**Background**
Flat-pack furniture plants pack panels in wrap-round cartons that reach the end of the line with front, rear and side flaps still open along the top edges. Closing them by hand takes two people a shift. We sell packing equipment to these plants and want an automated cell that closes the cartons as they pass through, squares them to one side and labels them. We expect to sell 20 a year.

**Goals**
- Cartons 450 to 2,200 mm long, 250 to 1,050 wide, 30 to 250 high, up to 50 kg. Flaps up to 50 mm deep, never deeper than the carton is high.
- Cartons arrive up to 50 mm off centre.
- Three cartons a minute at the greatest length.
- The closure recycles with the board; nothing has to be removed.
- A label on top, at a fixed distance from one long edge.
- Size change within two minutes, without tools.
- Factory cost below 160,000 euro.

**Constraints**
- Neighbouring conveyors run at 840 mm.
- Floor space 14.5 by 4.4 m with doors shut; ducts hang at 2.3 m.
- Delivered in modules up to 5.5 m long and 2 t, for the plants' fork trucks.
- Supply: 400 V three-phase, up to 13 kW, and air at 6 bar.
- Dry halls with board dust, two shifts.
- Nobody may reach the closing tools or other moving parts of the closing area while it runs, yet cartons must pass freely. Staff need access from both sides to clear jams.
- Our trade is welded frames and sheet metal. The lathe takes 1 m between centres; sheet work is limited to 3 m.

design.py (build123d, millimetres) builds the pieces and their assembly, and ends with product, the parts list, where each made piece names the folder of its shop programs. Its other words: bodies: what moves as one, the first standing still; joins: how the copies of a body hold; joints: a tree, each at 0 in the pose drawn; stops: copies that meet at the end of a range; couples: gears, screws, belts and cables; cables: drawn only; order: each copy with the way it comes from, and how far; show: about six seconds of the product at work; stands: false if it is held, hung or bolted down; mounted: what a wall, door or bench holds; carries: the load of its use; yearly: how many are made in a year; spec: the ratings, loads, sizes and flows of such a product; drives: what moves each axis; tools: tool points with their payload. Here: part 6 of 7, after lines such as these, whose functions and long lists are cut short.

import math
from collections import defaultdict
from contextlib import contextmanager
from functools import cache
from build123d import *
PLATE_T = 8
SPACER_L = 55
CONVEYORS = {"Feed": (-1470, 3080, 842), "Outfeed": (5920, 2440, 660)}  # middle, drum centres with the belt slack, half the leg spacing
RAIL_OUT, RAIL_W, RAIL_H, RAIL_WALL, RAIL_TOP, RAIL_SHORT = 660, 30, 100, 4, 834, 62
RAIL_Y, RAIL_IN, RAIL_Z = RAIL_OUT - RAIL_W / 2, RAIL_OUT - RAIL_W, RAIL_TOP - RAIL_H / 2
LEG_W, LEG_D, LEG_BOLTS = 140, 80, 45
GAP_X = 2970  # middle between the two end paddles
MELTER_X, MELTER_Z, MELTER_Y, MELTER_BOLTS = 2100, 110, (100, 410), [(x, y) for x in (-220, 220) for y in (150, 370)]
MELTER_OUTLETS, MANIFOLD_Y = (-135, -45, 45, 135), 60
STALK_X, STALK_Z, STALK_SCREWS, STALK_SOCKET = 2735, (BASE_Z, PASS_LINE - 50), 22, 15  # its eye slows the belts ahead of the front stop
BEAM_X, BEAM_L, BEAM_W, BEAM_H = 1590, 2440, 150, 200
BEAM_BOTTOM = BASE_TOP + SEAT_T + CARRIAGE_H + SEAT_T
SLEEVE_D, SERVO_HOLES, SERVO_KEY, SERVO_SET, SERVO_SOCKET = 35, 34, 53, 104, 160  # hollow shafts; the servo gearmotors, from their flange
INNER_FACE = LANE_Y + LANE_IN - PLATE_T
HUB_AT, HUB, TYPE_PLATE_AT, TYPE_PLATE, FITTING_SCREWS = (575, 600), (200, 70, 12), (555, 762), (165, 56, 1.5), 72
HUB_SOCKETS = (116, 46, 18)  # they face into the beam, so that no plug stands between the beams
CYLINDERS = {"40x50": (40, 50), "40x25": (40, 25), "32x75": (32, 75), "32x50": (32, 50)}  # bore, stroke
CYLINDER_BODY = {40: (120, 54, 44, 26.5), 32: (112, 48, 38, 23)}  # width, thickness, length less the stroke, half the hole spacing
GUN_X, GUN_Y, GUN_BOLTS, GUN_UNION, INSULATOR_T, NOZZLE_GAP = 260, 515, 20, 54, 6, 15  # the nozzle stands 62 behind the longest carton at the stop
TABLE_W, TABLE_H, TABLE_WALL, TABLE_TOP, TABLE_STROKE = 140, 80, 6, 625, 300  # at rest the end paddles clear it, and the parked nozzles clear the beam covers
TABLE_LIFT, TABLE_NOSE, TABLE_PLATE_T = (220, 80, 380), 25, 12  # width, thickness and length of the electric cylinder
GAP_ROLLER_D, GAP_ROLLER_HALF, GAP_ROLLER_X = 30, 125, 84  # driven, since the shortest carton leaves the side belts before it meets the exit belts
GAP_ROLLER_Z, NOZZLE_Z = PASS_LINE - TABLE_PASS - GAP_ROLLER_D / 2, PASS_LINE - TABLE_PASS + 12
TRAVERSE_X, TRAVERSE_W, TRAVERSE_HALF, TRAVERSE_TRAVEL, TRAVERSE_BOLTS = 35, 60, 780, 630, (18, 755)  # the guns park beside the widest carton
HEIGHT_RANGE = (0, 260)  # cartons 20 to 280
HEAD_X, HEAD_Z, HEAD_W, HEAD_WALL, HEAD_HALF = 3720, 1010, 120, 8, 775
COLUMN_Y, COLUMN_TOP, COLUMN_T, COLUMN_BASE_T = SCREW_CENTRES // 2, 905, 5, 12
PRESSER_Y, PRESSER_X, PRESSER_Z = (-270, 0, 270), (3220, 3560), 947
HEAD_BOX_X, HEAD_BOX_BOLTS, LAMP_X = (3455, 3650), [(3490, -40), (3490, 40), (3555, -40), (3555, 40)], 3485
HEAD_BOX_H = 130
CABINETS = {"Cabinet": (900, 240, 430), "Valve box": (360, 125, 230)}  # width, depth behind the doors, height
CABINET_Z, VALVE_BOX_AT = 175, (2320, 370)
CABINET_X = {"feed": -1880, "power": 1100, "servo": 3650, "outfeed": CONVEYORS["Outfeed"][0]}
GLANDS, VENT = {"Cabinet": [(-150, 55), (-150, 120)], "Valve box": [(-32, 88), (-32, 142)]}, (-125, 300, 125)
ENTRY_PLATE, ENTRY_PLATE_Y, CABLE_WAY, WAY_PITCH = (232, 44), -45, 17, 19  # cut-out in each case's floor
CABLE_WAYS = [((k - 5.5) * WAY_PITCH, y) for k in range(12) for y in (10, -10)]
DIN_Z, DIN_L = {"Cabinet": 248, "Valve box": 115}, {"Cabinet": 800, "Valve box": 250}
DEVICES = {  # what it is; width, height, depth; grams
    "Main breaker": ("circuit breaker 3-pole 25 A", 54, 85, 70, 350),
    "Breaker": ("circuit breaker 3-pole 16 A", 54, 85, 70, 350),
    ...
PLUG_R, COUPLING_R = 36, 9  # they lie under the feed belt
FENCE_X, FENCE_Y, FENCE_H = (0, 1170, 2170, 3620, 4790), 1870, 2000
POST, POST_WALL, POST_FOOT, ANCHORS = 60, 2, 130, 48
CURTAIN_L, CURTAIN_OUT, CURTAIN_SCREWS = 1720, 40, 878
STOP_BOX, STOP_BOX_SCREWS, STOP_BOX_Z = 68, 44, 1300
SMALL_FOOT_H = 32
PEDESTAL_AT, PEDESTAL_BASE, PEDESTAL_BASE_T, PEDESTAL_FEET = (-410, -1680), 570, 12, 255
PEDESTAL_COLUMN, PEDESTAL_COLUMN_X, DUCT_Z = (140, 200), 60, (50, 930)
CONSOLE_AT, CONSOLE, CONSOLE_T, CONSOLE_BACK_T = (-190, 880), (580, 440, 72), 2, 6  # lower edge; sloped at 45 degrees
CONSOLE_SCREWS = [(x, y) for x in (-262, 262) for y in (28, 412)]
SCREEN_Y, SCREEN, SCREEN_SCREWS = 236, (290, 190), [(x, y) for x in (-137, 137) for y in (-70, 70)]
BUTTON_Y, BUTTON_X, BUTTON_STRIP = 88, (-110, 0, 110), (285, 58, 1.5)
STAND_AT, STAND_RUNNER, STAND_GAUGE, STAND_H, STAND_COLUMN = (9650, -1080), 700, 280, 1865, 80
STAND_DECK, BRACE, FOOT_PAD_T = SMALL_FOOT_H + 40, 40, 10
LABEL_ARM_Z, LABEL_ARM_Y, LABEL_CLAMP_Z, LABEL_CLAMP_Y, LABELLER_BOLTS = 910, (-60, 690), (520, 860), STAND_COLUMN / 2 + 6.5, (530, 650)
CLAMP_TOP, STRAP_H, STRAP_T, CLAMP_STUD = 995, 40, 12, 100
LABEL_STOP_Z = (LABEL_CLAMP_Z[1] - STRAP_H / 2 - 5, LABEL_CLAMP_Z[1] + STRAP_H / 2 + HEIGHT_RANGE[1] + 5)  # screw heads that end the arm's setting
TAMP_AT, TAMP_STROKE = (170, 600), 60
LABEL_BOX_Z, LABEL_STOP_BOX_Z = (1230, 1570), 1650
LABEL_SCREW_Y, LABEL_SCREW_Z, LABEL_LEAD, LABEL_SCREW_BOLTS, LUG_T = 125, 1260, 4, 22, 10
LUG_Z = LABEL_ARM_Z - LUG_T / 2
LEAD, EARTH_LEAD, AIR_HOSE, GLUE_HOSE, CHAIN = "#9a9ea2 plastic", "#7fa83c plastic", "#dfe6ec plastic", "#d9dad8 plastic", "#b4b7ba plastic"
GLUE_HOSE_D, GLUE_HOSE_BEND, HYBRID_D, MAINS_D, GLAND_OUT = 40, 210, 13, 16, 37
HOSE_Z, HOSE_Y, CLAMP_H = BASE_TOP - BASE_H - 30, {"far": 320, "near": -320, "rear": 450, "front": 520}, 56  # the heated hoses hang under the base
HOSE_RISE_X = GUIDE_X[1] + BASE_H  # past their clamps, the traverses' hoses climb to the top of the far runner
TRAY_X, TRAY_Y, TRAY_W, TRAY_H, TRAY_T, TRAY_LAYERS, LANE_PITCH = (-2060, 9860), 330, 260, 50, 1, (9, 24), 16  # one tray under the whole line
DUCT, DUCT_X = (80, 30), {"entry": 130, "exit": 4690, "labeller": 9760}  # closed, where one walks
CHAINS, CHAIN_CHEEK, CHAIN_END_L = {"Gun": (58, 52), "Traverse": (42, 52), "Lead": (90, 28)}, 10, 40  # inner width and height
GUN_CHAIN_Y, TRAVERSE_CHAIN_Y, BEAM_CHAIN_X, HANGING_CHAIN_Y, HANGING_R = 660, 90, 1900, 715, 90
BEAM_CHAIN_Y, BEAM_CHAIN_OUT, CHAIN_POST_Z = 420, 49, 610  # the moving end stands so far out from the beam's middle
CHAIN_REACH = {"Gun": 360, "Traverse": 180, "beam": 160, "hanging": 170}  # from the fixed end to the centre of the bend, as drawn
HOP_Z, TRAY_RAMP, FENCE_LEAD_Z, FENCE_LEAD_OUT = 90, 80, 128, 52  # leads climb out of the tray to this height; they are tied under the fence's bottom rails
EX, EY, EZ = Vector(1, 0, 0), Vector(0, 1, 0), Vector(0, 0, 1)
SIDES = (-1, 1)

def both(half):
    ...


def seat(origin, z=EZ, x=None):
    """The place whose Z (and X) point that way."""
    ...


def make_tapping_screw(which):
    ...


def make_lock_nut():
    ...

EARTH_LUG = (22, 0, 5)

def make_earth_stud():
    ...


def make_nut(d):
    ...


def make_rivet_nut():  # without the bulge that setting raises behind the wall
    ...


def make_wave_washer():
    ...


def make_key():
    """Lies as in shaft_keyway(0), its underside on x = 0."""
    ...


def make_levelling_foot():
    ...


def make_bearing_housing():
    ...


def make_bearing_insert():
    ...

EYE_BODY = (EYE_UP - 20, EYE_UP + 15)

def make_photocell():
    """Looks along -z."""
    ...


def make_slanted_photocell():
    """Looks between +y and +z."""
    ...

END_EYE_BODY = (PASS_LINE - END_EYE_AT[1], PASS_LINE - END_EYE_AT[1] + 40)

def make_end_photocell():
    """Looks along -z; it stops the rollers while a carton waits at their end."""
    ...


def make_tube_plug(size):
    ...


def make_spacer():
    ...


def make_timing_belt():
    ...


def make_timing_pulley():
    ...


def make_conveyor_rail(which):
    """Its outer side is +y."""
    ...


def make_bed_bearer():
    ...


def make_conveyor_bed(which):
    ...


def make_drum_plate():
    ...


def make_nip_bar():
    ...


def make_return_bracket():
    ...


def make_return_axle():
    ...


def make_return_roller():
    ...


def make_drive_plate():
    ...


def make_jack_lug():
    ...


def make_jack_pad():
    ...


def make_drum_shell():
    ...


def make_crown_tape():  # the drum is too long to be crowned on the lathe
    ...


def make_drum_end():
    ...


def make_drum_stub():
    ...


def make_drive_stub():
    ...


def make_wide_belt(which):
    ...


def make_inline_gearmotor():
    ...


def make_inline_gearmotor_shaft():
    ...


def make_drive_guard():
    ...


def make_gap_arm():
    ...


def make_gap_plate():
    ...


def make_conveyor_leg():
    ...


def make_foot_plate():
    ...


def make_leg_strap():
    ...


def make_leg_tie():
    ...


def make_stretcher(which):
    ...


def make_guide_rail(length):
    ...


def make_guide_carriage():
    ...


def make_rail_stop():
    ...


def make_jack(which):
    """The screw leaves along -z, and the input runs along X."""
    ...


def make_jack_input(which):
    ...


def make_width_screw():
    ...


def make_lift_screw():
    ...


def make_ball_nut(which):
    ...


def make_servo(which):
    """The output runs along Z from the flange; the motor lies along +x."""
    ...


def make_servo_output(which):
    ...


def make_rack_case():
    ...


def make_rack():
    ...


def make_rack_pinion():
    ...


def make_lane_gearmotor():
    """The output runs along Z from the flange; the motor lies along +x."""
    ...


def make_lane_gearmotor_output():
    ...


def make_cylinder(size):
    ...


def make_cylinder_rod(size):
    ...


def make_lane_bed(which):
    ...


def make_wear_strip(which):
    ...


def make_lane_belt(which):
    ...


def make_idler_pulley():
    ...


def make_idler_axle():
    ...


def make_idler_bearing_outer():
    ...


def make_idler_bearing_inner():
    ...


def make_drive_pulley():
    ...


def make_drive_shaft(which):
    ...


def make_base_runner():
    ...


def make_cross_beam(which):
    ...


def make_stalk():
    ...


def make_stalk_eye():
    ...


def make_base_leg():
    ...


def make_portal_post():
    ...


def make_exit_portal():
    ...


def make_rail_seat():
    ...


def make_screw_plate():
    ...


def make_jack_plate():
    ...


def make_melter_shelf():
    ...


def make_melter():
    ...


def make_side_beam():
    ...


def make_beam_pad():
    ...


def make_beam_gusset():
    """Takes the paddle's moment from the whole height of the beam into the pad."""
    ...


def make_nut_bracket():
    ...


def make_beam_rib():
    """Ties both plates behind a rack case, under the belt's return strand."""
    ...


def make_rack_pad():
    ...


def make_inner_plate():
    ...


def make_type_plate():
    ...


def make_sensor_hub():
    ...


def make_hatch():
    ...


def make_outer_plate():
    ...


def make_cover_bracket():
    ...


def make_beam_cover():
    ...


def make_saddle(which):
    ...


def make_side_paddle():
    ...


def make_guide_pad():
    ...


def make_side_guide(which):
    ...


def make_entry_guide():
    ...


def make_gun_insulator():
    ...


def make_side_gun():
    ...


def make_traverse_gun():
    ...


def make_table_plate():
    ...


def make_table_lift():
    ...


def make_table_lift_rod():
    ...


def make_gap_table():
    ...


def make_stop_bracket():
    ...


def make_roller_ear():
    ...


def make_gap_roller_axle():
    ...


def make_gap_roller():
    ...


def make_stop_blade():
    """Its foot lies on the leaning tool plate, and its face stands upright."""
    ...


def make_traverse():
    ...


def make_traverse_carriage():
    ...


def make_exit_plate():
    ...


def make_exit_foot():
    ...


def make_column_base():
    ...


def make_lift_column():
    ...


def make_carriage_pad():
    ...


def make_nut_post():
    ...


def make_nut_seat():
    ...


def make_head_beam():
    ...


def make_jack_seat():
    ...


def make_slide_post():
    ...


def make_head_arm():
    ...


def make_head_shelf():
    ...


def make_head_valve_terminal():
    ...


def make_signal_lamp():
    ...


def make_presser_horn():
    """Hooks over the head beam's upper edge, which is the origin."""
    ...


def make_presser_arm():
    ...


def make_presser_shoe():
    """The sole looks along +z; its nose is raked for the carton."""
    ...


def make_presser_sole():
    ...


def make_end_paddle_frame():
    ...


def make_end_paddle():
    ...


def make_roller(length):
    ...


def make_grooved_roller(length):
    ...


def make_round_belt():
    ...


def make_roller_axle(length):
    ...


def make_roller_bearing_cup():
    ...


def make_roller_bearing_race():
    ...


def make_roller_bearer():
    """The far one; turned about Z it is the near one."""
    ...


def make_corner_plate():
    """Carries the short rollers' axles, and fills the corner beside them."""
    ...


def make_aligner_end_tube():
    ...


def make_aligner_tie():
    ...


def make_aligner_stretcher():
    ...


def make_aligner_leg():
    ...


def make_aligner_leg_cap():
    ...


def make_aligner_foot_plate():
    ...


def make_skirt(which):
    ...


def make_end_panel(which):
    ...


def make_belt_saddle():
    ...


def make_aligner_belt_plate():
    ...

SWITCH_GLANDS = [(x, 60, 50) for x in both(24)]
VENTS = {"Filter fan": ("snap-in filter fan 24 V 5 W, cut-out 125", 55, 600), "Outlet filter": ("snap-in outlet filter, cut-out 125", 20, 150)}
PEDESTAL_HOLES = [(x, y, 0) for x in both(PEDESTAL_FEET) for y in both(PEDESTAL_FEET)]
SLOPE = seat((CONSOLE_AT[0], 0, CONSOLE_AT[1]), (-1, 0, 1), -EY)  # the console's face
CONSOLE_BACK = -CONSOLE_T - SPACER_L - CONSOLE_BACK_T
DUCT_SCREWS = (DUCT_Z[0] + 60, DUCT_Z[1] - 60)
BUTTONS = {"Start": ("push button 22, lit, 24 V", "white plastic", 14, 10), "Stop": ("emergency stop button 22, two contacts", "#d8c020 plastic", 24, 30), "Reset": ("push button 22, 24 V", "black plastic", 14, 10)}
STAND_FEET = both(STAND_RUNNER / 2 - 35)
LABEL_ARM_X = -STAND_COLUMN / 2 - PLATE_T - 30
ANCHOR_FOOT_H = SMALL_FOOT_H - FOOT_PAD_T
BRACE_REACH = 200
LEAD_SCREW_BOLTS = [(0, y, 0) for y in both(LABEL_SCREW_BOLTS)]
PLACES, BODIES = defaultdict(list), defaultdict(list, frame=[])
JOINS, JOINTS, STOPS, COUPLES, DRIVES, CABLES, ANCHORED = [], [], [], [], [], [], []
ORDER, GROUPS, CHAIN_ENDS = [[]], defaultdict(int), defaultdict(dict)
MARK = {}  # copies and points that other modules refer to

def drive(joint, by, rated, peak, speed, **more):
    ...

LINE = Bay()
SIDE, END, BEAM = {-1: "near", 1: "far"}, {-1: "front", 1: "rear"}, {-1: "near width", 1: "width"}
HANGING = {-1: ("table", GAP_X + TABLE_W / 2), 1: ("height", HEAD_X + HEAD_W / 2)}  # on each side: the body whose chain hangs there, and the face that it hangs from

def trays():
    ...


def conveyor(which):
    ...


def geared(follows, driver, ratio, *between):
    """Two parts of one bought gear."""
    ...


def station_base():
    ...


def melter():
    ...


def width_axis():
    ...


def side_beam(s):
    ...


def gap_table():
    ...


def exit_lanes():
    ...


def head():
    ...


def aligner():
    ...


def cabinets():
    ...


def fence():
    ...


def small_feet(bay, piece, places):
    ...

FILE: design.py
def pedestal():
    bay = MARK["pedestal"] = LINE.sub((*PEDESTAL_AT, 0))
    face = MARK["console"] = bay.sub(SLOPE)
    with bay.group("pedestal", EZ, 20):
        base = bay.put("Pedestal base", (0, 0, SMALL_FOOT_H))
        column = bay.put("Pedestal column", (PEDESTAL_COLUMN_X, 0, 0), weld=base)
        face.put("Console back", (0, 0, CONSOLE_BACK), weld=column)
        small_feet(bay, "Small foot", PEDESTAL_HOLES)
    x, y = PEDESTAL_COLUMN_X + 15, -PEDESTAL_COLUMN[1] / 2
    duct = bay.put("Pedestal duct", (x, y - 8, 0), -EY)
    bay.screws("Button screw", 4, 8, [(x, y - 2, z) for z in DUCT_SCREWS], -EY, 25)
    bay.plug("70x16x2", (x, y - 8, DUCT_Z[1]), EZ, EX, duct)
    face.step([face.place(f"Spacer {SPACER_L}", (x, y, CONSOLE_BACK + CONSOLE_BACK_T)) for x, y in CONSOLE_SCREWS], EZ, 12)
    with face.group("console"):
        face.put("Console")
        with face.group("touch panel", EZ, 50):
            face.put("Touch glass", (0, SCREEN_Y, 0), glue=face.put("Touch panel", (0, SCREEN_Y, 0)))
        face.screws("Button screw", 5, 8, [(x, SCREEN_Y + y, -CONSOLE_T) for x, y in SCREEN_SCREWS], -EZ)
        face.put("Button strip", (0, BUTTON_Y, 0))
        face.step([face.place(f"{which} button", (x, BUTTON_Y, BUTTON_STRIP[2])) for which, x in zip(BUTTONS, BUTTON_X)], EZ, 50)
        face.step([face.place("Button nut", seat((x, BUTTON_Y, -CONSOLE_T), -EZ)) for x in BUTTON_X], -EZ, 50)
    face.screws("Button screw", 6, 12, [(x, y, 0) for x, y in CONSOLE_SCREWS], EZ)


def labeller():
    bay, half = LINE.sub((*STAND_AT, 0)), STAND_COLUMN / 2
    MARK["stand"] = bay
    with bay.group("stand", -EY, 120):
        bar = bay.put("Stand bar", (0, 0, STAND_DECK - 20))
        runners = [bay.put("Stand runner", (0, s * STAND_GAUGE, STAND_DECK - 20), EY * s, weld=bar) for s in SIDES]
        column = bay.put("Stand column", weld=bar)
        bay.put("Screw lug", (0, 0, LABEL_SCREW_Z - LUG_T), EY, weld=column)
        out = BRACE_REACH / 2 - BRACE / 2 / math.sqrt(2)
        bay.put("Stand brace", Pos(0, -half - out, STAND_DECK + out) * seat((0, 0, 0), EX, (0, -1, -1)), -EY, weld=[bar, column])
        for s, runner in zip(SIDES, runners):
            for x in STAND_FEET:
                bay.put("Foot pad", (x, s * STAND_GAUGE, ANCHOR_FOOT_H), -EZ, 15, weld=runner)
        bay.plug("80x80x6", (0, 0, STAND_H), EZ, EX, column)
        for s, runner in zip(SIDES, runners):
            for e in SIDES:
                bay.plug("60x40x4", (e * STAND_RUNNER / 2, s * STAND_GAUGE, STAND_DECK - 20), EX * e, EY, runner)
        small_feet(bay, "Anchor foot", [seat((x, s * STAND_GAUGE, 0), EZ, -EY * s) for x in STAND_FEET for s in SIDES])
    ends = bay.screws("Cap screw", 6, 8, [(half, 0, z) for z in LABEL_STOP_Z], EX)
    slide = bay.on("label height")
    with slide.group("label arm", -EX, 130):
        plate = slide.put("Clamp plate", (-half - PLATE_T / 2, 0, 0))
        arm = slide.put("Label arm", (LABEL_ARM_X, 0, LABEL_ARM_Z), -EX, weld=plate)
        slide.put("Arm gusset", (-half - 1.5 * PLATE_T, 0, LABEL_ARM_Z - 30), -EZ, weld=[arm, plate])
        slide.put("Nut lug", (0, 0, LUG_Z), EX, weld=arm)
        for e, y in zip(SIDES, LABEL_ARM_Y):
            slide.plug("60x60x3", (LABEL_ARM_X, y, LABEL_ARM_Z), EY * e, EX, arm)
    slide.step([slide.place("Guide sleeve", seat((0.5 - half, y, z), EX)) for y in both(LABEL_CLAMP_Y) for z in LABEL_CLAMP_Z], EX)
    straps = [slide.place("Clamp strap", (half, 0, z)) for z in LABEL_CLAMP_Z]
    slide.step(straps, EX, 30)
    slide.step([slide.place("Clamp lever", seat((half + STRAP_T, y, z), EX, -EZ)) for y in both(LABEL_CLAMP_Y) for z in LABEL_CLAMP_Z], EX, CLAMP_STUD + 2)
    bay.joint("label height", "slide", (0, 0, LABEL_CLAMP_Z[1]), EZ, range=list(HEIGHT_RANGE), holds_by=[straps[1], column])
    STOPS.extend({"joint": "label height", "at": end, "between": [straps[1], screw]} for end, screw in zip(HEIGHT_RANGE, ends))
    bearing, flange = bay.sub((0, LABEL_SCREW_Y, LABEL_SCREW_Z)), slide.sub((0, LABEL_SCREW_Y, LUG_Z + LUG_T))
    screw, nut = bearing.joint("label screw", "hinge", (0, 0, 0), EZ).place("Label screw"), flange.place("Label nut")
    bay.step([bearing.place("Label screw bearing"), screw, nut], EX, 70)
    for part in (bearing, flange):
        part.screws("Cap screw", 5, 20, [(x, y, 10) for x, y, _ in LEAD_SCREW_BOLTS], EZ)
    geared("label screw", "label height", -360 / LABEL_LEAD, screw, nut)
    deck = MARK["labeller"] = slide.sub((LABEL_ARM_X, 0, LABEL_ARM_Z + 30))
    pad = deck.joint("label tamp", "slide", (*TAMP_AT, 0), -EZ, range=[0, TAMP_STROKE])
    by = [deck.place("Labeller"), pad.place("Tamp pad", (*TAMP_AT, 0))]
    deck.step(by)
    deck.screws("Cap screw", 8, 16, [(0, y, -3) for y in LABELLER_BOLTS], -EZ, 75)
    STOPS.extend({"joint": "label tamp", "at": end, "between": by[::-1]} for end in (0, TAMP_STROKE))
    drive("label tamp", by, 50, 120, 300)
    bay.put("Label control", (half, 0, 0), EX)
    bay.screws("Button screw", 6, 10, [(half + 4, 0, z) for z in LABEL_BOX_Z], EX)
    bay.stop_box("labeller", (half, 0, LABEL_STOP_BOX_Z), EX, sheet=False)


def cable(d, finish, *legs):
    """Each leg is a body and the corners along which the cable is tied to it; between two legs it is free. A corner's fourth number is its own radius."""
    through = []
    for body, *corners in legs:
        points = [Vector(*tuple(p)[:3]) for p in corners]
        ways = [(b - a).normalized() for a, b in zip(points, points[1:])]
        stations = [(points[0], ways[0])]
        for corner, p, u, v in zip(corners[1:], points[1:], ways, ways[1:]):
            lead = (*corner, 3.2 * d)[3] * math.tan(math.radians(u.get_angle(v) / 2))
            stations += [(p - u * lead, u), (p + v * lead, v)]
        stations.append((points[-1], ways[-1]))
        through += [[body, LINE.point(p), LINE.way(u)] for (p, u), (q, _) in zip(stations, [(EZ * -1, None), *stations]) if (p - q).length > 0.5]
    CABLES.append({"d": d, "finish": finish, "through": through})


WAYS_TAKEN = defaultdict(list)
LANES = {(TRAY_Y + k * LANE_PITCH, z): [] for z in TRAY_LAYERS for k in range(-7, 8)}  # the stretches of each that are taken


def from_cabinet(name, device, index=0):
    """Corners from a device, through the nearest free way of its cabinet's entry plate, down into the branch tray."""
    bay = MARK[name]
    x, y, z = Vector(MARK[name, device][index].point()) - Vector(bay.point())
    u, v = min((way for way in CABLE_WAYS if way not in WAYS_TAKEN[name]), key=lambda way: abs(way[0] - x))
    WAYS_TAKEN[name].append((u, v))
    v, reach = v + ENTRY_PLATE_Y, DEVICES[device][1] / 2 - 8
    x += max(-reach, min(reach, u - x))
    inside = [(u, v, z)] if name == "valve" or x == u else [(x, y, z), (x, y, z - 45), (u, v, 50)]
    return [*(bay.point(p) for p in inside), (*bay.point((u, v, 0))[:2], None)]


def laid(start, end):
    """Two lists of corners, each from an end of a cable to the trays, joined by a free lane of the main tray. None stands for that lane's y or z."""
    low, high = sorted((start[-1][0], end[-1][0]))
    lane = next(lane for lane, taken in LANES.items() if all(b < low - 60 or a > high + 60 for a, b in taken))
    LANES[lane].append((low, high))
    ramp = 0 if end[-1][2] is None else math.copysign(TRAY_RAMP, end[-1][0] - start[-1][0])
    corners = (*start, (start[-1][0], None, None), (end[-1][0] - ramp, None, None), *end[::-1])
    return [tuple(own if value is None else value for value, own in zip(p, (0, *lane))) for p in corners]


def hop(*corners, z=HOP_Z):
    """Carries on from these corners, down or up to that height, and across into the main tray."""
    x, y, _ = corners[-1]
    return [*map(tuple, corners), (x, y, z), (x, None, z)]


def drop(*corners):
    """Carries on from these corners, down into a branch tray or to the mouth of a duct."""
    return [*map(tuple, corners), (*tuple(corners[-1])[:2], None)]


def run(d, start, end, finish=LEAD):
    cable(d, finish, ("frame", *laid(start, end)))


def through_gland(d, name, device, end, *corners):
    """From a device, out through the upper gland in that end of its cabinet, and on."""
    bay, (y, z) = MARK[name], GLANDS["Cabinet"][1]
    x, v, low = Vector(MARK[name, device][0].point()) - Vector(bay.point())
    out = end * (CABINETS["Cabinet"][0] / 2 + GLAND_OUT + 4 * d)
    cable(d, LEAD, ("frame", *(bay.point(p) for p in ((x, v, low), (x, v, z), (x, y, z), (out, y, z), (out, -d, z))), *corners))


def in_chain(name, across=0):
    """What runs in an energy chain, so far from its middle along the world's x or y: the corners from the fixed end round the bend, and the two points in the moving end."""
    kind, fixed, moving = (CHAIN_ENDS[name][key] for key in ("kind", "fixed", "moving"))
    out = Vector(fixed.way(EY))
    side, reach = (EY, CHAIN_REACH["hanging"]) if out.Z else (EX, CHAIN_REACH.get(kind, CHAIN_REACH["beam"]))
    a, b = (Vector(bay.point((0, 0, CHAINS[kind][1] / 2))) + side * across for bay in (fixed, moving))
    span, ends = b - a - out * (b - a).dot(out), [out * u for u in both(CHAIN_END_L / 2)]
    r, turn = span.length / 2, a + out * reach
    return [a + ends[0], (*(turn + out * r), r), (*(turn + span + out * r), r), turn + span], [b + ends[1], b + ends[0]]


def chained(d, name, across, before, *after, finish=LEAD, ride=()):
    """A cable whose corners before and after the chain of that name are given; 'ride' is a leg between the bend and the moving end."""
    bend, end = in_chain(name, across)
    cable(d, finish, ("frame", *before, *bend[1:]), *ride, (CHAIN_ENDS[name]["moving"].body, end[0], *(after or end[1:])))


def to_beam(d, source, s, across, inside, *corners, finish=LEAD):
    """Up through the trough, round the chain, and upstream inside a side beam at that distance from the middle, as far as the first corner."""
    (x, _, low), (_, _, high) = (tuple(points[0]) for points in in_chain(BEAM[s], across))
    chained(d, BEAM[s], across, laid(from_cabinet(*source), hop((x, s * 50, low))), (x, s * inside, high), (corners[0][0], s * inside, high), *corners, finish=finish)


def to_hanging(d, source, s, across, top, *corners, finish=LEAD):
    """Over a chain post, round the chain that hangs from it, and up to that height on the table or the head."""
    name = HANGING[s][0]
    (x, y, _), (u, _, _) = (tuple(points[0]) for points in in_chain(name, across))
    over = [(x, y, CHAIN_POST_Z + 80), (x + 90, y, CHAIN_POST_Z + 80)]
    chained(d, name, across, laid(from_cabinet(*source), hop(*over, z=HOP_Z + 25 + across)), (u, y, top), *corners, finish=finish)


def to_stop(d, source, e, across, *corners, finish=LEAD):
    """Along the table's downstream side, under it if it is for the front stop, and up to the first corner."""
    x, y, z, (u, v, _) = GAP_X + TABLE_W / 2 + 55, across - HANGING_CHAIN_Y, TABLE_TOP - TABLE_H - 20, tuple(corners[0])
    cross = -300 - across
    way = [(x, cross, z), (u, cross, z)] if e < 0 else [(x, cross, z), (u, cross + 80, z)]
    to_hanging(d, source, -1, across, TABLE_TOP + 25, (x, y, TABLE_TOP + 25), (x, y, z), *way, (u, v, z), *corners, finish=finish)


def to_fence(source, e, s, lane, *corners):
    """From the safety relay to the entry (e = -1) or the exit, out along its duct, and up under the fence at the first corner's y."""
    x = DUCT_X["exit" if e > 0 else "entry"] + 9 * lane
    run(5, from_cabinet(*source), drop(*corners[::-1], (x, tuple(corners[0])[1], FENCE_LEAD_Z)))


def eye_lead(name, body=EYE_BODY):
    return Vector(MARK[name].point((0, body[0], 14)))


def lane_motor_lead(name):
    return Vector(MARK[f"{name} motor"].point((240, 0, 175)))


def servo_lead(name, out=0):
    return Vector(MARK[f"{name} shaft servo"].point((SERVO_SOCKET, 60 + out, SERVO_KEY)))


def earth_lug(name, out=0):
    return Vector(MARK[name, "earth"].point(Vector(EARTH_LUG) + EX * out))


def port(name, k, x=0):
    """A point on the back of a cylinder, or with x = 1 or -1 on one of its sides."""
    body, size = MARK[f"{name} cylinders"][k]
    bore, stroke = CYLINDERS[size]
    w, t, dead, _ = CYLINDER_BODY[bore]
    return Vector(body.point((x * w / 2, t / 2, 40 * abs(x) - dead - stroke)))


def chains():
    # Between its two end brackets, an energy chain is drawn as its two side bands
    for name, chain in CHAIN_ENDS.items():
        for across in both((CHAINS[chain["kind"]][0] + CHAIN_CHEEK) / 2):
            bend, end = in_chain(name, across)
            mouth = bend[0] + Vector(chain["fixed"].way(EY)) * CHAIN_END_L
            cable(CHAIN_CHEEK, CHAIN, ("frame", mouth, *bend[1:]), *on_table(name, end), (chain["moving"].body, end[0] * 1.25 - end[1] * 0.25, end[0]))


def on_table(name, end):
    """The upper run of a traverse's chain lies on the traverse, and rises with it."""
    return [("table", *((end[0].X, TRAVERSE_HALF - y, end[0].Z) for y in (0, 20)))] * (CHAIN_ENDS[name]["kind"] == "Traverse")


def supply_wiring():
    switch, x = MARK["main switch"], CABINET_X["feed"] - TRAY_W / 2
    inlet, outlet = (drop(switch.point(p), switch.point(Vector(p) + EY * back), (x + on, *switch.point(Vector(p) + EY * back)[1:])) for p, back, on in zip(SWITCH_GLANDS, (130, 105), (55, 85)))
    way = laid([(TRAY_X[0], None, None)], inlet)
    plug = (TRAY_X[0] - 400, way[0][1], PLUG_R)
    LINE.put("Mains plug", seat(plug, -EX), -EX, 100)
    cable(MAINS_D, LEAD, ("frame", plug, (plug[0] + 80, *plug[1:]), (plug[0] + 240, *way[0][1:]), *way[2:]))
    run(MAINS_D, outlet, from_cabinet("power", "Main breaker"))
    for source, target in ((("power", "Contactor", 1), "feed"), (("power", "Contactor", 1), "servo"), (("servo", "Terminals"), "outfeed")):
        run(HYBRID_D, from_cabinet(*source), from_cabinet(target, "Terminals"))
    run(7, from_cabinet("power", "Power supply"), from_cabinet("valve", "Valve terminal"))
    for d, source, x in ((10, ("Breaker", 1), -235), (5, ("Safety relay",), -205)):
        inlet = Vector(MARK["melter"].point((x, MELTER_Y[0], HOSE_Z - MELTER_Z)))
        run(d, from_cabinet("power", *source), hop(inlet, inlet - EY * 250, z=HOP_Z - 20))
    for name in CABINET_X:
        tops = MARK[name, "tops"]
        for k, (a, b) in enumerate(zip(tops, tops[1:])):  # one loom carries all the wires from device to device
            y, z = a.Y - 16 - 11 * (k % 2), CABINET_Z + DIN_Z["Cabinet"] + 120
            cable(6, LEAD, ("frame", (a.X, y, a.Z), (a.X, y, z), (b.X, y, z), (b.X, y, b.Z)))
        strip, fan = tops[0] - Vector(0, DEVICES["Terminals"][3], DEVICES["Terminals"][2] / 2), MARK[name].point((VENTS["Filter fan"][1] - CABINETS["Cabinet"][0] / 2, VENT[0] - 56, DIN_Z["Cabinet"]))
        cable(4, LEAD, ("frame", strip, (strip.X, *fan[1:]), fan))
        inner, outer, frame = (Vector(stud.point(EARTH_LUG)) for stud in MARK[name, "earth"])
        x, y, z = inner.X, *MARK[name, "Terminals"][0].point()[1:]
        cable(4, EARTH_LEAD, ("frame", (x, y, z), (x, y, inner.Z), inner))
        cable(4, EARTH_LEAD, ("frame", outer, (x, frame.Y, outer.Z), (x + 40, frame.Y, outer.Z), frame - EX * 30, frame))
    lug = earth_lug("aligner")
    run(4, from_cabinet("outfeed", "Terminals"), [tuple(lug), (lug.X, None, lug.Z)], EARTH_LEAD)
    for s in SIDES:
        to_beam(4, ("power", "Terminals"), s, -30, abs(earth_lug(BEAM[s]).Y) - 28, tuple(earth_lug(BEAM[s], 25)), earth_lug(BEAM[s]), finish=EARTH_LEAD)
        name = HANGING[s][0]
        to_hanging(4, ("servo", "Terminals"), s, -38 * s, earth_lug(name, 25).Z, earth_lug(name, 25), earth_lug(name), finish=EARTH_LEAD)


def motor_wiring():
    box = Vector(MARK["feed motor"].point((108, 0, -205)))
    leg, under = CONVEYORS["Feed"][0] - CONVEYORS["Feed"][2] - LEG_W / 2 - 21, RAIL_TOP - RAIL_H - 10
    through_gland(9, "feed", "Inverter", -1, (leg, -RAIL_OUT - 9, under), (box.X + 130, -RAIL_Y, under), box + EX * 130, box)
    run(9, from_cabinet("outfeed", "Inverter"), drop(MARK["outfeed motor"].point((64, -42, -205))))
    run(9, from_cabinet("outfeed", "Inverter", 1), hop(lane_motor_lead("rollers")))
    run(9, from_cabinet("servo", "Inverter"), drop(lane_motor_lead("exit belts")))
    for k, s in enumerate(SIDES):
        x, y, z = lane_motor_lead(f"{SIDE[s]} belt")
        to_beam(10, ("power", "Inverter", k), s, 12, 342, (x + 110, y, BEAM_BOTTOM + BEAM_H + 14), (x + 110, y, z - 80), (x, y, z - 80), (x, y, z))
        to_beam(HYBRID_D, ("feed", "Servo drive", k), s, 30, 326, tuple(servo_lead(f"{SIDE[s]} paddle")))
        x, y = GAP_X + s * TRAVERSE_X, -TRAVERSE_HALF - 150
        across, top = -30 + 7 * s, TABLE_TOP + TRAVERSE_W
        to_hanging(HYBRID_D, ("servo", "Servo drive", 2 + k), -1, across, top + 45, (x, across - HANGING_CHAIN_Y - 70, top + 45), (x, y, top + 45), (x, y, top))
        x, y = GAP_X + s * GAP_ROLLER_X, -GAP_ROLLER_HALF - PLATE_T
        to_stop(5, ("servo", "Remote io"), s, 22 + 3 * s, (x, y - 25, GAP_ROLLER_Z), (x, y, GAP_ROLLER_Z))
    run(HYBRID_D, from_cabinet("servo", "Servo drive", 0), hop(servo_lead("width"), servo_lead("width", 60)))
    socket = servo_lead("lift", 60)
    to_hanging(HYBRID_D, ("servo", "Servo drive", 1), 1, -20, socket.Z, socket, servo_lead("lift"))
    socket = Vector(MARK["table lift"].point((TABLE_LIFT[0] / 2 + 50, TABLE_LIFT[1] / 2, 225 - TABLE_LIFT[2])))
    run(HYBRID_D, from_cabinet("servo", "Servo drive", 4), [tuple(socket), tuple(socket + EZ * 60), (socket.X - 110, None, socket.Z + 60)])


def sensor_wiring():
    for name, end in (("feed", 1), ("outfeed", -1)):
        x, y, z = eye_lead(f"{name} eye")
        level = CABINET_Z + GLANDS["Cabinet"][1][1]
        through_gland(5, name, "Remote io", end, (x, -RAIL_OUT - 5, level), (x, -RAIL_OUT - 5, z - 230), (x, y, z - 180), (x, y, z))
    x, y, z = eye_lead("entry eye")
    run(5, from_cabinet("feed", "Remote io"), hop((x, y, z), (x, y, z - 110), (TRAY_X[0] + 20, y, z - 110)))
    x, y, z = eye_lead("end eye", END_EYE_BODY)
    run(5, from_cabinet("outfeed", "Remote io"), hop((x, y, z), (x, y, z - 130), (TRAY_X[1] - 20, y + 25, z - 220)))
    run(5, from_cabinet("servo", "Remote io"), hop((STALK_X, 0, STALK_Z[0] - 10)))
    for s in SIDES:
        to_beam(5, ("servo", "Remote io"), s, -10, 355, (HUB_AT[0] + 15, s * (INNER_FACE + HUB_SOCKETS[2] - 10), HUB_AT[1] - 12))
        lead = eye_lead(f"{END[s]} eye")
        to_stop(5, ("valve", "Valve terminal"), s, 9 + 3 * s, Vector(MARK[f"{END[s]} eye"].point((0, -60, 14))), lead)
    top = Vector(MARK["head terminal"].point((HEAD_BOX_X[1] - HEAD_X - 30, HANGING_CHAIN_Y - COLUMN_Y, HEAD_BOX_H)))
    to_hanging(7, ("valve", "Valve terminal"), 1, 0, top.Z + 40, top + EZ * 40, top)
    console, x = MARK["console"], DUCT_X["entry"]

    def to_console(d, source, lane, *points):
        corners = [console.point(p) for p in points]
        run(d, from_cabinet(*source), [*drop(*corners), (x + 9 * lane, corners[-1][1], None)])

    to_console(8, ("servo", "Controller"), 3, (0, 262, -40), (0, 262, -91.6))
    to_console(4, ("power", "Safety relay"), 2, (BUTTON_X[1], BUTTON_Y + 10, -25), (BUTTON_X[1], BUTTON_Y + 25, -25), (BUTTON_X[1], BUTTON_Y + 25, -54), (0, 280, -54), (0, 280, -90))
    cable(4, LEAD, ("frame", console.point((BUTTON_X[0], BUTTON_Y + 10, -25)), console.point((BUTTON_X[0], SCREEN_Y - SCREEN[1] / 2 + 11, -25))))
    cable(4, LEAD, ("frame", console.point((BUTTON_X[2] - 10, BUTTON_Y, -25)), console.point((BUTTON_X[1] + 10, BUTTON_Y, -25))))
    box, engine = Vector(MARK["stand"].point((STAND_COLUMN / 2 + 115, 0, LABEL_BOX_Z[0] + 20))), Vector(MARK["labeller"].point((233, 500, 60)))
    run(8, from_cabinet("outfeed", "Breaker"), drop(box - EX * 30))
    cable(8, LEAD, ("frame", box + EY * 40, box + Vector(0, 40, -60)), ("label height", engine - EY * 60, engine))


def safety_wiring():
    relay = ("power", "Safety relay")
    run(5, from_cabinet(*relay), hop(MARK["air unit"].point((-75, -40, -45))))
    run(5, from_cabinet(*relay), from_cabinet("valve", "Valve terminal"))
    for e, x in zip(SIDES, (FENCE_X[0], FENCE_X[-1])):
        for s in SIDES:
            back = Vector(MARK[e, s, "curtain"].point((CURTAIN_OUT, 0, 35 - CURTAIN_L / 2))) + EY * (16 * s)
            to_fence(relay, e, s, -2, (back.X, back.Y + 44 * s, FENCE_LEAD_Z), back + EY * (44 * s), back)
            posts = []  # what this corner's leads go on to: how far inside the fence they run, and where they end
            if e == s:
                posts += [(-FENCE_LEAD_OUT, MARK[f"{SIDE[s]} door switch"].point((0, POST / 2 - FENCE_LEAD_OUT, -215))),
                          (FENCE_LEAD_OUT + 8, MARK[f"{SIDE[s]} door", "stop box"].point((0, -STOP_BOX / 2, FENCE_LEAD_OUT + 8 - POST / 2)))]
            for lane, (inside, end) in enumerate(posts, -1):
                u, y = x - e * abs(inside), s * (FENCE_Y - inside)
                to_fence(relay, e, s, lane, (u, back.Y + (90 + 10 * lane) * s, FENCE_LEAD_Z), (u, y - 150 * s, FENCE_LEAD_Z), (u - e * 150, y, FENCE_LEAD_Z), (end[0], y, FENCE_LEAD_Z), end)
            if e > 0:
                u, y, z = MARK[f"{SIDE[s]} corner", "stop box"].point((-20 * s, -STOP_BOX / 2, FENCE_LEAD_OUT - POST / 2))
                to_fence(relay, e, s, 1, (u, back.Y + 120 * s, FENCE_LEAD_Z), (u, y, FENCE_LEAD_Z), (u, y, z))
    side = Vector(MARK["labeller", "stop box"].point((6 - STOP_BOX / 2, 0, 25)))
    y, z = side.Y - 25, LABEL_BOX_Z[0]  # below the control box it keeps clear of the clamping levers
    run(5, from_cabinet(*relay), drop(side, side - EY * 25, (side.X, y, z - 10), (DUCT_X["labeller"] - 5, y, z - 70)))


def piping():
    # The hoses of each cylinder, and its switches' leads, are drawn as one
    valves, unit = ("valve", "Valve terminal"), MARK["air unit"]
    inlet, outlet = (Vector(unit.point((x, -36, -12))) for x in (-105, 125))
    way = laid([(TRAY_X[0], None, None)], hop(inlet, inlet - EX * 45))
    coupling = (TRAY_X[0] - 160, way[0][1], COUPLING_R)
    LINE.put("Air coupling", seat(coupling, -EX), -EX, 50)
    cable(10, AIR_HOSE, ("frame", coupling, (coupling[0] + 50, *coupling[1:]), *way[:1], *way[2:]))
    run(10, from_cabinet(*valves), hop(outlet, outlet + EX * 40, z=HOP_Z - 15), AIR_HOSE)
    engine, x, y = Vector(MARK["labeller"].point((278, 500, 60))), DUCT_X["labeller"] + 28, STAND_AT[1] + 30
    cable(8, AIR_HOSE, ("frame", *laid(from_cabinet(*valves), drop((x, y, 600)))), ("label height", engine - EY * 60, engine))
    top = Vector(MARK["head terminal"].point((HEAD_BOX_X[1] - HEAD_X - 70, HANGING_CHAIN_Y + 20 - COLUMN_Y, HEAD_BOX_H)))
    to_hanging(10, valves, 1, 20, top.Z + 50, top + EZ * 50, top, finish=AIR_HOSE)
    for s in SIDES:
        back = port(f"{END[s]} stop", 0)
        to_stop(6, valves, s, -6 + 4 * s, back - Vector(MARK[f"{END[s]} stop cylinders"][0][0].way(EZ)) * 40, back, finish=AIR_HOSE)
        lift, press, across = f"{SIDE[s]} paddle lift", f"{SIDE[s]} paddle press", -GLUE_HOSE_D / 2 - 4
        (x, y, z), first = tuple(in_chain(f"{SIDE[s]} gun", across)[0][0]), port(press, 0, -s)
        start = [(x, None, z)] if s > 0 else drop((x, y + 100, z))
        over = [(x, first.Y + 25 * s, first.Z), (x, first.Y + 25 * s, first.Z + 60), (x + 90, first.Y, first.Z + 60), first - EX * 70, first]
        chained(8, f"{SIDE[s]} gun", across, laid(from_cabinet(*valves), start), *over, finish=AIR_HOSE)
        for k in (0, 1):
            cable(8, AIR_HOSE, (lift, port(press, k, s), port(press, k + 1, -s)))

    def from_bank(k, x, y):
        """Corners from the head's valve bank, over the pressers, to a point in plan."""
        start = Vector(MARK["head terminal"].point((HEAD_BOX_X[0] - HEAD_X + 80 + 14 * k, -66, 42)))
        return [start, *((u, v, start.Z) for u, v in ((start.X, start.Y - 40 - 8 * k), (x, start.Y - 40 - 8 * k), (x, y)))]

    pressers = [f"presser {k + 1}" for k in range(len(PRESSER_Y))]
    ports = [port("end paddle lift", k) + EX * 10 * s for k, s in enumerate(SIDES)] + [port(name, 0) + EX * 9 * (1 - k) for k, name in enumerate(pressers)]
    for k, p in enumerate(ports):
        cable(6, AIR_HOSE, ("height", *from_bank(k, p.X, p.Y), p))
    for name in pressers:
        cable(6, AIR_HOSE, ("height", port(name, 0, 1), port(name, 1, -1)))
    for k, e in enumerate(SIDES):
        side = Vector(GAP_X + e * 52, CYLINDER_BODY[40][0] / 2, port(f"{END[e]} paddle press", 0).Z)
        cable(6, AIR_HOSE, ("height", *from_bank(len(ports) + k, side.X, 260)), ("end paddle lift", side + Vector(0, 70, 70), side + EY * 70, side))
    for u, (which, y) in zip(MELTER_OUTLETS, HOSE_Y.items()):
        name, outlet = f"{which} gun", MARK["melter"].point((u, MANIFOLD_Y, HOSE_Z - MELTER_Z))
        bend, end = in_chain(name)
        union = min((Vector(MARK[name].point((0, v, INSULATOR_T + 20))) for v in both(GUN_UNION)), key=lambda p: (p - end[1]).length)
        rise = [(HOSE_RISE_X, y, HOSE_Z, GLUE_HOSE_BEND)] * (which in END.values())
        under = [outlet, (outlet[0], y, HOSE_Z, GLUE_HOSE_BEND), *rise, (bend[0].X, y, bend[0].Z, GLUE_HOSE_BEND)]
        chained(GLUE_HOSE_D, name, 0, under, union, finish=GLUE_HOSE, ride=on_table(name, end))


def build_line():
    trays()
    station_base()
    width_axis()
    for s in SIDES:
        side_beam(s)
    gap_table()
    exit_lanes()
    melter()
    head()
    for which, way in zip(CONVEYORS, (-EX, EX)):
        with LINE.group("conveyor", way, 300):
            conveyor(which)
    with LINE.group("aligner", EX, 300):
        aligner()
    cabinets()
    fence()
    pedestal()
    with LINE.group("labeller stand", -EY, 900):
        labeller()
    supply_wiring()
    motor_wiring()
    sensor_wiring()
    safety_wiring()
    piping()
    chains()


build_line()

if __name__ == "__main__":
    assembly = Compound(children=[
        *[at * make_tapping_screw("Short") for at in PLACES["Short tapping screw"]],  # Short tapping screw
        *[at * make_tapping_screw("Long") for at in PLACES["Long tapping screw"]],  # Long tapping screw
        *[at * make_lock_nut() for at in PLACES["Lock nut"]],  # Lock nut
        *[at * make_earth_stud() for at in PLACES["Earth stud"]],  # Earth stud
        *[at * make_nut(8) for at in PLACES["Nut M8"]],  # Nut M8
        *[at * make_nut(16) for at in PLACES["Nut M16"]],  # Nut M16
        *[at * make_rivet_nut() for at in PLACES["Rivet nut"]],  # Rivet nut
        *[at * make_wave_washer() for at in PLACES["Wave washer"]],  # Wave washer
        *[at * make_key() for at in PLACES["Key"]],  # Key
        *[at * make_levelling_foot() for at in PLACES["Levelling foot"]],  # Levelling foot
        *[at * make_bearing_housing() for at in PLACES["Bearing housing"]],  # Bearing housing
        *[at * make_bearing_insert() for at in PLACES["Bearing insert"]],  # Bearing insert
        *[at * make_photocell() for at in PLACES["Photocell"]],  # Photocell
        *[at * make_slanted_photocell() for at in PLACES["Slanted photocell"]],  # Slanted photocell
        *[at * make_end_photocell() for at in PLACES["End photocell"]],  # End photocell
        *[at * make_tube_plug("60x60x2") for at in PLACES["Tube plug 60x60x2"]],  # Tube plug 60x60x2
        *[at * make_tube_plug("60x60x3") for at in PLACES["Tube plug 60x60x3"]],  # Tube plug 60x60x3
        *[at * make_tube_plug("80x80x6") for at in PLACES["Tube plug 80x80x6"]],  # Tube plug 80x80x6
        *[at * make_tube_plug("80x80x8") for at in PLACES["Tube plug 80x80x8"]],  # Tube plug 80x80x8
        *[at * make_tube_plug("30x100x4") for at in PLACES["Tube plug 30x100x4"]],  # Tube plug 30x100x4
        *[at * make_tube_plug("80x120x6") for at in PLACES["Tube plug 80x120x6"]],  # Tube plug 80x120x6
        *[at * make_tube_plug("140x80x6") for at in PLACES["Tube plug 140x80x6"]],  # Tube plug 140x80x6
        *[at * make_tube_plug("150x200x4") for at in PLACES["Tube plug 150x200x4"]],  # Tube plug 150x200x4
        *[at * make_tube_plug("50x40x3") for at in PLACES["Tube plug 50x40x3"]],  # Tube plug 50x40x3
        *[at * make_tube_plug("50x100x6") for at in PLACES["Tube plug 50x100x6"]],  # Tube plug 50x100x6
        *[at * make_tube_plug("60x40x4") for at in PLACES["Tube plug 60x40x4"]],  # Tube plug 60x40x4
        *[at * make_tube_plug("70x16x2") for at in PLACES["Tube plug 70x16x2"]],  # Tube plug 70x16x2
        *[at * make_tube_plug("120x120x8") for at in PLACES["Tube plug 120x120x8"]],  # Tube plug 120x120x8
        *[at * make_spacer() for at in PLACES["Spacer 55"]],  # Spacer 55
        *[at * make_timing_belt() for at in PLACES["Timing belt drum"]],  # Timing belt drum
        *[at * make_timing_pulley() for at in PLACES["Timing pulley"]],  # Timing pulley
        *[at * make_conveyor_rail("Feed") for at in PLACES["Feed rail"]],  # Feed rail
        *[at * make_conveyor_rail("Outfeed") for at in PLACES["Outfeed rail"]],  # Outfeed rail
        *[at * make_bed_bearer() for at in PLACES["Bed bearer"]],  # Bed bearer
        *[at * make_conveyor_bed("Feed") for at in PLACES["Feed bed"]],  # Feed bed
        *[at * make_conveyor_bed("Outfeed") for at in PLACES["Outfeed bed"]],  # Outfeed bed
        *[at * make_drum_plate() for at in PLACES["Drum plate"]],  # Drum plate
        *[at * make_nip_bar() for at in PLACES["Nip bar"]],  # Nip bar
        *[at * make_return_bracket() for at in PLACES["Return bracket"]],  # Return bracket
        *[at * make_return_axle() for at in PLACES["Return axle"]],  # Return axle
        *[at * make_return_roller() for at in PLACES["Return roller"]],  # Return roller
        *[at * make_drive_plate() for at in PLACES["Drive plate"]],  # Drive plate
        *[at * make_jack_lug() for at in PLACES["Jack lug"]],  # Jack lug
        *[at * make_jack_pad() for at in PLACES["Jack pad"]],  # Jack pad
        *[at * make_drum_shell() for at in PLACES["Drum shell"]],  # Drum shell

        *[at * make_crown_tape() for at in PLACES["Crown tape"]],  # Crown tape
        *[at * make_drum_end() for at in PLACES["Drum end"]],  # Drum end
        *[at * make_drum_stub() for at in PLACES["Drum stub"]],  # Drum stub
        *[at * make_drive_stub() for at in PLACES["Drive stub"]],  # Drive stub
        *[at * make_wide_belt("Feed") for at in PLACES["Feed belt"]],  # Feed belt
        *[at * make_wide_belt("Outfeed") for at in PLACES["Outfeed belt"]],  # Outfeed belt
        *[at * make_inline_gearmotor() for at in PLACES["Inline gearmotor"]],  # Inline gearmotor
        *[at * make_inline_gearmotor_shaft() for at in PLACES["Inline gearmotor shaft"]],  # Inline gearmotor shaft
        *[at * make_drive_guard() for at in PLACES["Drive guard"]],  # Drive guard
        *[at * make_gap_arm() for at in PLACES["Gap arm"]],  # Gap arm
        *[at * make_gap_plate() for at in PLACES["Gap plate"]],  # Gap plate
        *[at * make_conveyor_leg() for at in PLACES["Conveyor leg"]],  # Conveyor leg
        *[at * make_foot_plate() for at in PLACES["Foot plate"]],  # Foot plate
        *[at * make_leg_strap() for at in PLACES["Leg strap"]],  # Leg strap
        *[at * make_leg_tie() for at in PLACES["Leg tie"]],  # Leg tie
        *[at * make_stretcher("Feed") for at in PLACES["Feed stretcher"]],  # Feed stretcher
        *[at * make_stretcher("Outfeed") for at in PLACES["Outfeed stretcher"]],  # Outfeed stretcher
        *[at * make_guide_rail(720) for at in PLACES["Guide rail 720"]],  # Guide rail 720
        *[at * make_guide_rail(480) for at in PLACES["Guide rail 480"]],  # Guide rail 480
        *[at * make_guide_carriage() for at in PLACES["Guide carriage"]],  # Guide carriage
        *[at * make_rail_stop() for at in PLACES["Rail stop"]],  # Rail stop
        *[at * make_jack("Width") for at in PLACES["Width jack"]],  # Width jack
        *[at * make_jack("Lift") for at in PLACES["Lift jack"]],  # Lift jack
        *[at * make_jack_input("Width") for at in PLACES["Width jack input"]],  # Width jack input
        *[at * make_jack_input("Lift") for at in PLACES["Lift jack input"]],  # Lift jack input
        *[at * make_width_screw() for at in PLACES["Width screw"]],  # Width screw
        *[at * make_lift_screw() for at in PLACES["Lift screw"]],  # Lift screw
        *[at * make_ball_nut("Width") for at in PLACES["Width nut"]],  # Width nut
        *[at * make_ball_nut("Lift") for at in PLACES["Lift nut"]],  # Lift nut
        *[at * make_servo("Screw") for at in PLACES["Screw servo"]],  # Screw servo
        *[at * make_servo("Paddle") for at in PLACES["Paddle servo"]],  # Paddle servo
        *[at * make_servo_output("Screw") for at in PLACES["Screw servo output"]],  # Screw servo output
        *[at * make_servo_output("Paddle") for at in PLACES["Paddle servo output"]],  # Paddle servo output
        *[at * make_rack_case() for at in PLACES["Rack case"]],  # Rack case
        *[at * make_rack() for at in PLACES["Rack"]],  # Rack
        *[at * make_rack_pinion() for at in PLACES["Rack pinion"]],  # Rack pinion
        *[at * make_lane_gearmotor() for at in PLACES["Lane gearmotor"]],  # Lane gearmotor
        *[at * make_lane_gearmotor_output() for at in PLACES["Lane gearmotor output"]],  # Lane gearmotor output
        *[at * make_cylinder("40x50") for at in PLACES["Cylinder 40x50"]],  # Cylinder 40x50
        *[at * make_cylinder("40x25") for at in PLACES["Cylinder 40x25"]],  # Cylinder 40x25
        *[at * make_cylinder("32x75") for at in PLACES["Cylinder 32x75"]],  # Cylinder 32x75
        *[at * make_cylinder("32x50") for at in PLACES["Cylinder 32x50"]],  # Cylinder 32x50
        *[at * make_cylinder_rod("40x50") for at in PLACES["Cylinder rod 40x50"]],  # Cylinder rod 40x50
        *[at * make_cylinder_rod("40x25") for at in PLACES["Cylinder rod 40x25"]],  # Cylinder rod 40x25
        *[at * make_cylinder_rod("32x75") for at in PLACES["Cylinder rod 32x75"]],  # Cylinder rod 32x75
        *[at * make_cylinder_rod("32x50") for at in PLACES["Cylinder rod 32x50"]],  # Cylinder rod 32x50
        *[at * make_lane_bed("Side") for at in PLACES["Side lane bed"]],  # Side lane bed
        *[at * make_lane_bed("Exit") for at in PLACES["Exit lane bed"]],  # Exit lane bed
        *[at * make_wear_strip("Side") for at in PLACES["Side wear strip"]],  # Side wear strip
        *[at * make_wear_strip("Exit") for at in PLACES["Exit wear strip"]],  # Exit wear strip
        *[at * make_wear_strip("Middle") for at in PLACES["Middle wear strip"]],  # Middle wear strip
        *[at * make_wear_strip("Side") for at in PLACES["Near wear strip"]],  # Near wear strip
        *[at * make_lane_belt("Side") for at in PLACES["Side lane belt"]],  # Side lane belt
        *[at * make_lane_belt("Exit") for at in PLACES["Exit lane belt"]],  # Exit lane belt
        *[at * make_lane_belt("Aligner") for at in PLACES["Aligner lane belt"]],  # Aligner lane belt
        *[at * make_idler_pulley() for at in PLACES["Idler pulley"]],  # Idler pulley
        *[at * make_idler_axle() for at in PLACES["Idler axle"]],  # Idler axle
        *[at * make_idler_bearing_outer() for at in PLACES["Idler bearing outer"]],  # Idler bearing outer
        *[at * make_idler_bearing_inner() for at in PLACES["Idler bearing inner"]],  # Idler bearing inner
        *[at * make_drive_pulley() for at in PLACES["Drive pulley"]],  # Drive pulley
        *[at * make_drive_shaft("Lane") for at in PLACES["Lane shaft"]],  # Lane shaft
        *[at * make_drive_shaft("Exit") for at in PLACES["Exit shaft"]],  # Exit shaft
        *[at * make_drive_shaft("Jack") for at in PLACES["Jack shaft"]],  # Jack shaft
        *[at * make_drive_shaft("Paddle") for at in PLACES["Paddle shaft"]],  # Paddle shaft
        *[at * make_base_runner() for at in PLACES["Base runner"]],  # Base runner
        *[at * make_cross_beam("Base") for at in PLACES["Base cross beam"]],  # Base cross beam
        *[at * make_cross_beam("Stalk") for at in PLACES["Stalk cross beam"]],  # Stalk cross beam
        *[at * make_stalk() for at in PLACES["Stalk"]],  # Stalk
        *[at * make_stalk_eye() for at in PLACES["Stalk eye"]],  # Stalk eye
        *[at * make_base_leg() for at in PLACES["Base leg"]],  # Base leg
        *[at * make_portal_post() for at in PLACES["Portal post"]],  # Portal post
        *[at * make_exit_portal() for at in PLACES["Exit portal"]],  # Exit portal
        *[at * make_rail_seat() for at in PLACES["Rail seat"]],  # Rail seat
        *[at * make_screw_plate() for at in PLACES["Screw plate"]],  # Screw plate
        *[at * make_jack_plate() for at in PLACES["Jack plate"]],  # Jack plate
        *[at * make_melter_shelf() for at in PLACES["Melter shelf"]],  # Melter shelf
        *[at * make_melter() for at in PLACES["Melter"]],  # Melter
        *[at * make_side_beam() for at in PLACES["Side beam"]],  # Side beam
        *[at * make_beam_pad() for at in PLACES["Beam pad"]],  # Beam pad
        *[at * make_beam_gusset() for at in PLACES["Beam gusset"]],  # Beam gusset
        *[at * make_nut_bracket() for at in PLACES["Nut bracket"]],  # Nut bracket
        *[at * make_beam_rib() for at in PLACES["Beam rib"]],  # Beam rib
        *[at * make_rack_pad() for at in PLACES["Rack pad"]],  # Rack pad
        *[at * make_inner_plate() for at in PLACES["Inner plate"]],  # Inner plate
        *[at * make_type_plate() for at in PLACES["Type plate"]],  # Type plate
        *[at * make_sensor_hub() for at in PLACES["Sensor hub"]],  # Sensor hub
        *[at * make_hatch() for at in PLACES["Hatch"]],  # Hatch
        *[at * make_outer_plate() for at in PLACES["Outer plate"]],  # Outer plate
        *[at * make_cover_bracket() for at in PLACES["Cover bracket"]],  # Cover bracket
        *[at * make_beam_cover() for at in PLACES["Beam cover"]],  # Beam cover
        *[at * make_saddle("Press") for at in PLACES["Press saddle"]],  # Press saddle
        *[at * make_saddle("Near gun") for at in PLACES["Near gun saddle"]],  # Near gun saddle
        *[at * make_saddle("Far gun") for at in PLACES["Far gun saddle"]],  # Far gun saddle
        *[at * make_side_paddle() for at in PLACES["Side paddle"]],  # Side paddle
        *[at * make_guide_pad() for at in PLACES["Guide pad"]],  # Guide pad
        *[at * make_side_guide("Near") for at in PLACES["Near side guide"]],  # Near side guide
        *[at * make_side_guide("Far") for at in PLACES["Far side guide"]],  # Far side guide
        *[at * make_entry_guide() for at in PLACES["Entry guide"]],  # Entry guide
        *[at * make_gun_insulator() for at in PLACES["Gun insulator"]],  # Gun insulator
        *[at * make_side_gun() for at in PLACES["Side gun"]],  # Side gun
        *[at * make_traverse_gun() for at in PLACES["Traverse gun"]],  # Traverse gun
        *[at * make_table_plate() for at in PLACES["Table plate"]],  # Table plate
        *[at * make_table_lift() for at in PLACES["Table lift"]],  # Table lift
        *[at * make_table_lift_rod() for at in PLACES["Table lift rod"]],  # Table lift rod
        *[at * make_gap_table() for at in PLACES["Gap table"]],  # Gap table
        *[at * make_stop_bracket() for at in PLACES["Stop bracket"]],  # Stop bracket
        *[at * make_roller_ear() for at in PLACES["Roller ear"]],  # Roller ear
        *[at * make_gap_roller_axle() for at in PLACES["Gap roller axle"]],  # Gap roller axle
        *[at * make_gap_roller() for at in PLACES["Gap roller"]],  # Gap roller
        *[at * make_stop_blade() for at in PLACES["Stop blade"]],  # Stop blade
        *[at * make_traverse() for at in PLACES["Traverse"]],  # Traverse
        *[at * make_traverse_carriage() for at in PLACES["Traverse carriage"]],  # Traverse carriage
        *[at * make_exit_plate() for at in PLACES["Exit plate"]],  # Exit plate
        *[at * make_exit_plate() for at in PLACES["Middle plate"]],  # Middle plate
        *[at * make_exit_foot() for at in PLACES["Exit foot"]],  # Exit foot
        *[at * make_column_base() for at in PLACES["Column base"]],  # Column base
        *[at * make_lift_column() for at in PLACES["Lift column"]],  # Lift column
        *[at * make_carriage_pad() for at in PLACES["Carriage pad"]],  # Carriage pad
        *[at * make_nut_post() for at in PLACES["Nut post"]],  # Nut post
        *[at * make_nut_seat() for at in PLACES["Nut seat"]],  # Nut seat
        *[at * make_head_beam() for at in PLACES["Head beam"]],  # Head beam
        *[at * make_jack_seat() for at in PLACES["Jack seat"]],  # Jack seat
        *[at * make_slide_post() for at in PLACES["Slide post"]],  # Slide post
        *[at * make_head_arm() for at in PLACES["Head arm"]],  # Head arm
        *[at * make_head_shelf() for at in PLACES["Head shelf"]],  # Head shelf
        *[at * make_head_valve_terminal() for at in PLACES["Head valve terminal"]],  # Head valve terminal
        *[at * make_signal_lamp() for at in PLACES["Signal lamp"]],  # Signal lamp
        *[at * make_presser_horn() for at in PLACES["Presser horn"]],  # Presser horn
        *[at * make_presser_arm() for at in PLACES["Presser arm"]],  # Presser arm
        *[at * make_presser_shoe() for at in PLACES["Presser shoe"]],  # Presser shoe
        *[at * make_presser_sole() for at in PLACES["Presser sole"]],  # Presser sole
        *[at * make_end_paddle_frame() for at in PLACES["End paddle frame"]],  # End paddle frame
        *[at * make_end_paddle() for at in PLACES["End paddle"]],  # End paddle
        *[at * make_roller(1380) for at in PLACES["Roller 1380"]],  # Roller 1380
        *[at * make_roller(1180) for at in PLACES["Roller 1180"]],  # Roller 1180
        *[at * make_roller(980) for at in PLACES["Roller 980"]],  # Roller 980
        *[at * make_roller(780) for at in PLACES["Roller 780"]],  # Roller 780
        *[at * make_roller(580) for at in PLACES["Roller 580"]],  # Roller 580
        *[at * make_roller(380) for at in PLACES["Roller 380"]],  # Roller 380
        *[at * make_roller(180) for at in PLACES["Roller 180"]],  # Roller 180
        *[at * make_grooved_roller(980) for at in PLACES["Grooved roller 980"]],  # Grooved roller 980
        *[at * make_grooved_roller(780) for at in PLACES["Grooved roller 780"]],  # Grooved roller 780
        *[at * make_grooved_roller(580) for at in PLACES["Grooved roller 580"]],  # Grooved roller 580
        *[at * make_grooved_roller(380) for at in PLACES["Grooved roller 380"]],  # Grooved roller 380
        *[at * make_grooved_roller(180) for at in PLACES["Grooved roller 180"]],  # Grooved roller 180
        *[at * make_round_belt() for at in PLACES["Round belt"]],  # Round belt
        *[at * make_roller_axle(1380) for at in PLACES["Roller axle 1380"]],  # Roller axle 1380
        *[at * make_roller_axle(1180) for at in PLACES["Roller axle 1180"]],  # Roller axle 1180
        *[at * make_roller_axle(980) for at in PLACES["Roller axle 980"]],  # Roller axle 980
        *[at * make_roller_axle(780) for at in PLACES["Roller axle 780"]],  # Roller axle 780
        *[at * make_roller_axle(580) for at in PLACES["Roller axle 580"]],  # Roller axle 580
        *[at * make_roller_axle(380) for at in PLACES["Roller axle 380"]],  # Roller axle 380
        *[at * make_roller_axle(180) for at in PLACES["Roller axle 180"]],  # Roller axle 180
        *[at * make_roller_bearing_cup() for at in PLACES["Roller bearing cup"]],  # Roller bearing cup
        *[at * make_roller_bearing_race() for at in PLACES["Roller bearing race"]],  # Roller bearing race
        *[at * make_roller_bearer() for at in PLACES["Roller bearer"]],  # Roller bearer
        *[at * make_corner_plate() for at in PLACES["Corner plate"]],  # Corner plate
        *[at * make_aligner_end_tube() for at in PLACES["Aligner end tube"]],  # Aligner end tube
        *[at * make_aligner_tie() for at in PLACES["Aligner tie"]],  # Aligner tie
        *[at * make_aligner_stretcher() for at in PLACES["Aligner stretcher"]],  # Aligner stretcher
        *[at * make_aligner_leg() for at in PLACES["Aligner leg"]],  # Aligner leg
        *[at * make_aligner_leg_cap() for at in PLACES["Aligner leg cap"]],  # Aligner leg cap
        *[at * make_aligner_foot_plate() for at in PLACES["Aligner foot plate"]],  # Aligner foot plate
        *[at * make_skirt("Near") for at in PLACES["Near skirt"]],  # Near skirt
        *[at * make_skirt("Lower") for at in PLACES["Lower skirt"]],  # Lower skirt
        *[at * make_skirt("Far") for at in PLACES["Far skirt"]],  # Far skirt
        *[at * make_end_panel("Aligner end") for at in PLACES["Aligner end panel"]],  # Aligner end panel
        *[at * make_end_panel("Discharge") for at in PLACES["Discharge panel"]],  # Discharge panel
        *[at * make_belt_saddle() for at in PLACES["Belt saddle"]],  # Belt saddle
        *[at * make_aligner_belt_plate() for at in PLACES["Aligner belt plate"]],  # Aligner belt plate
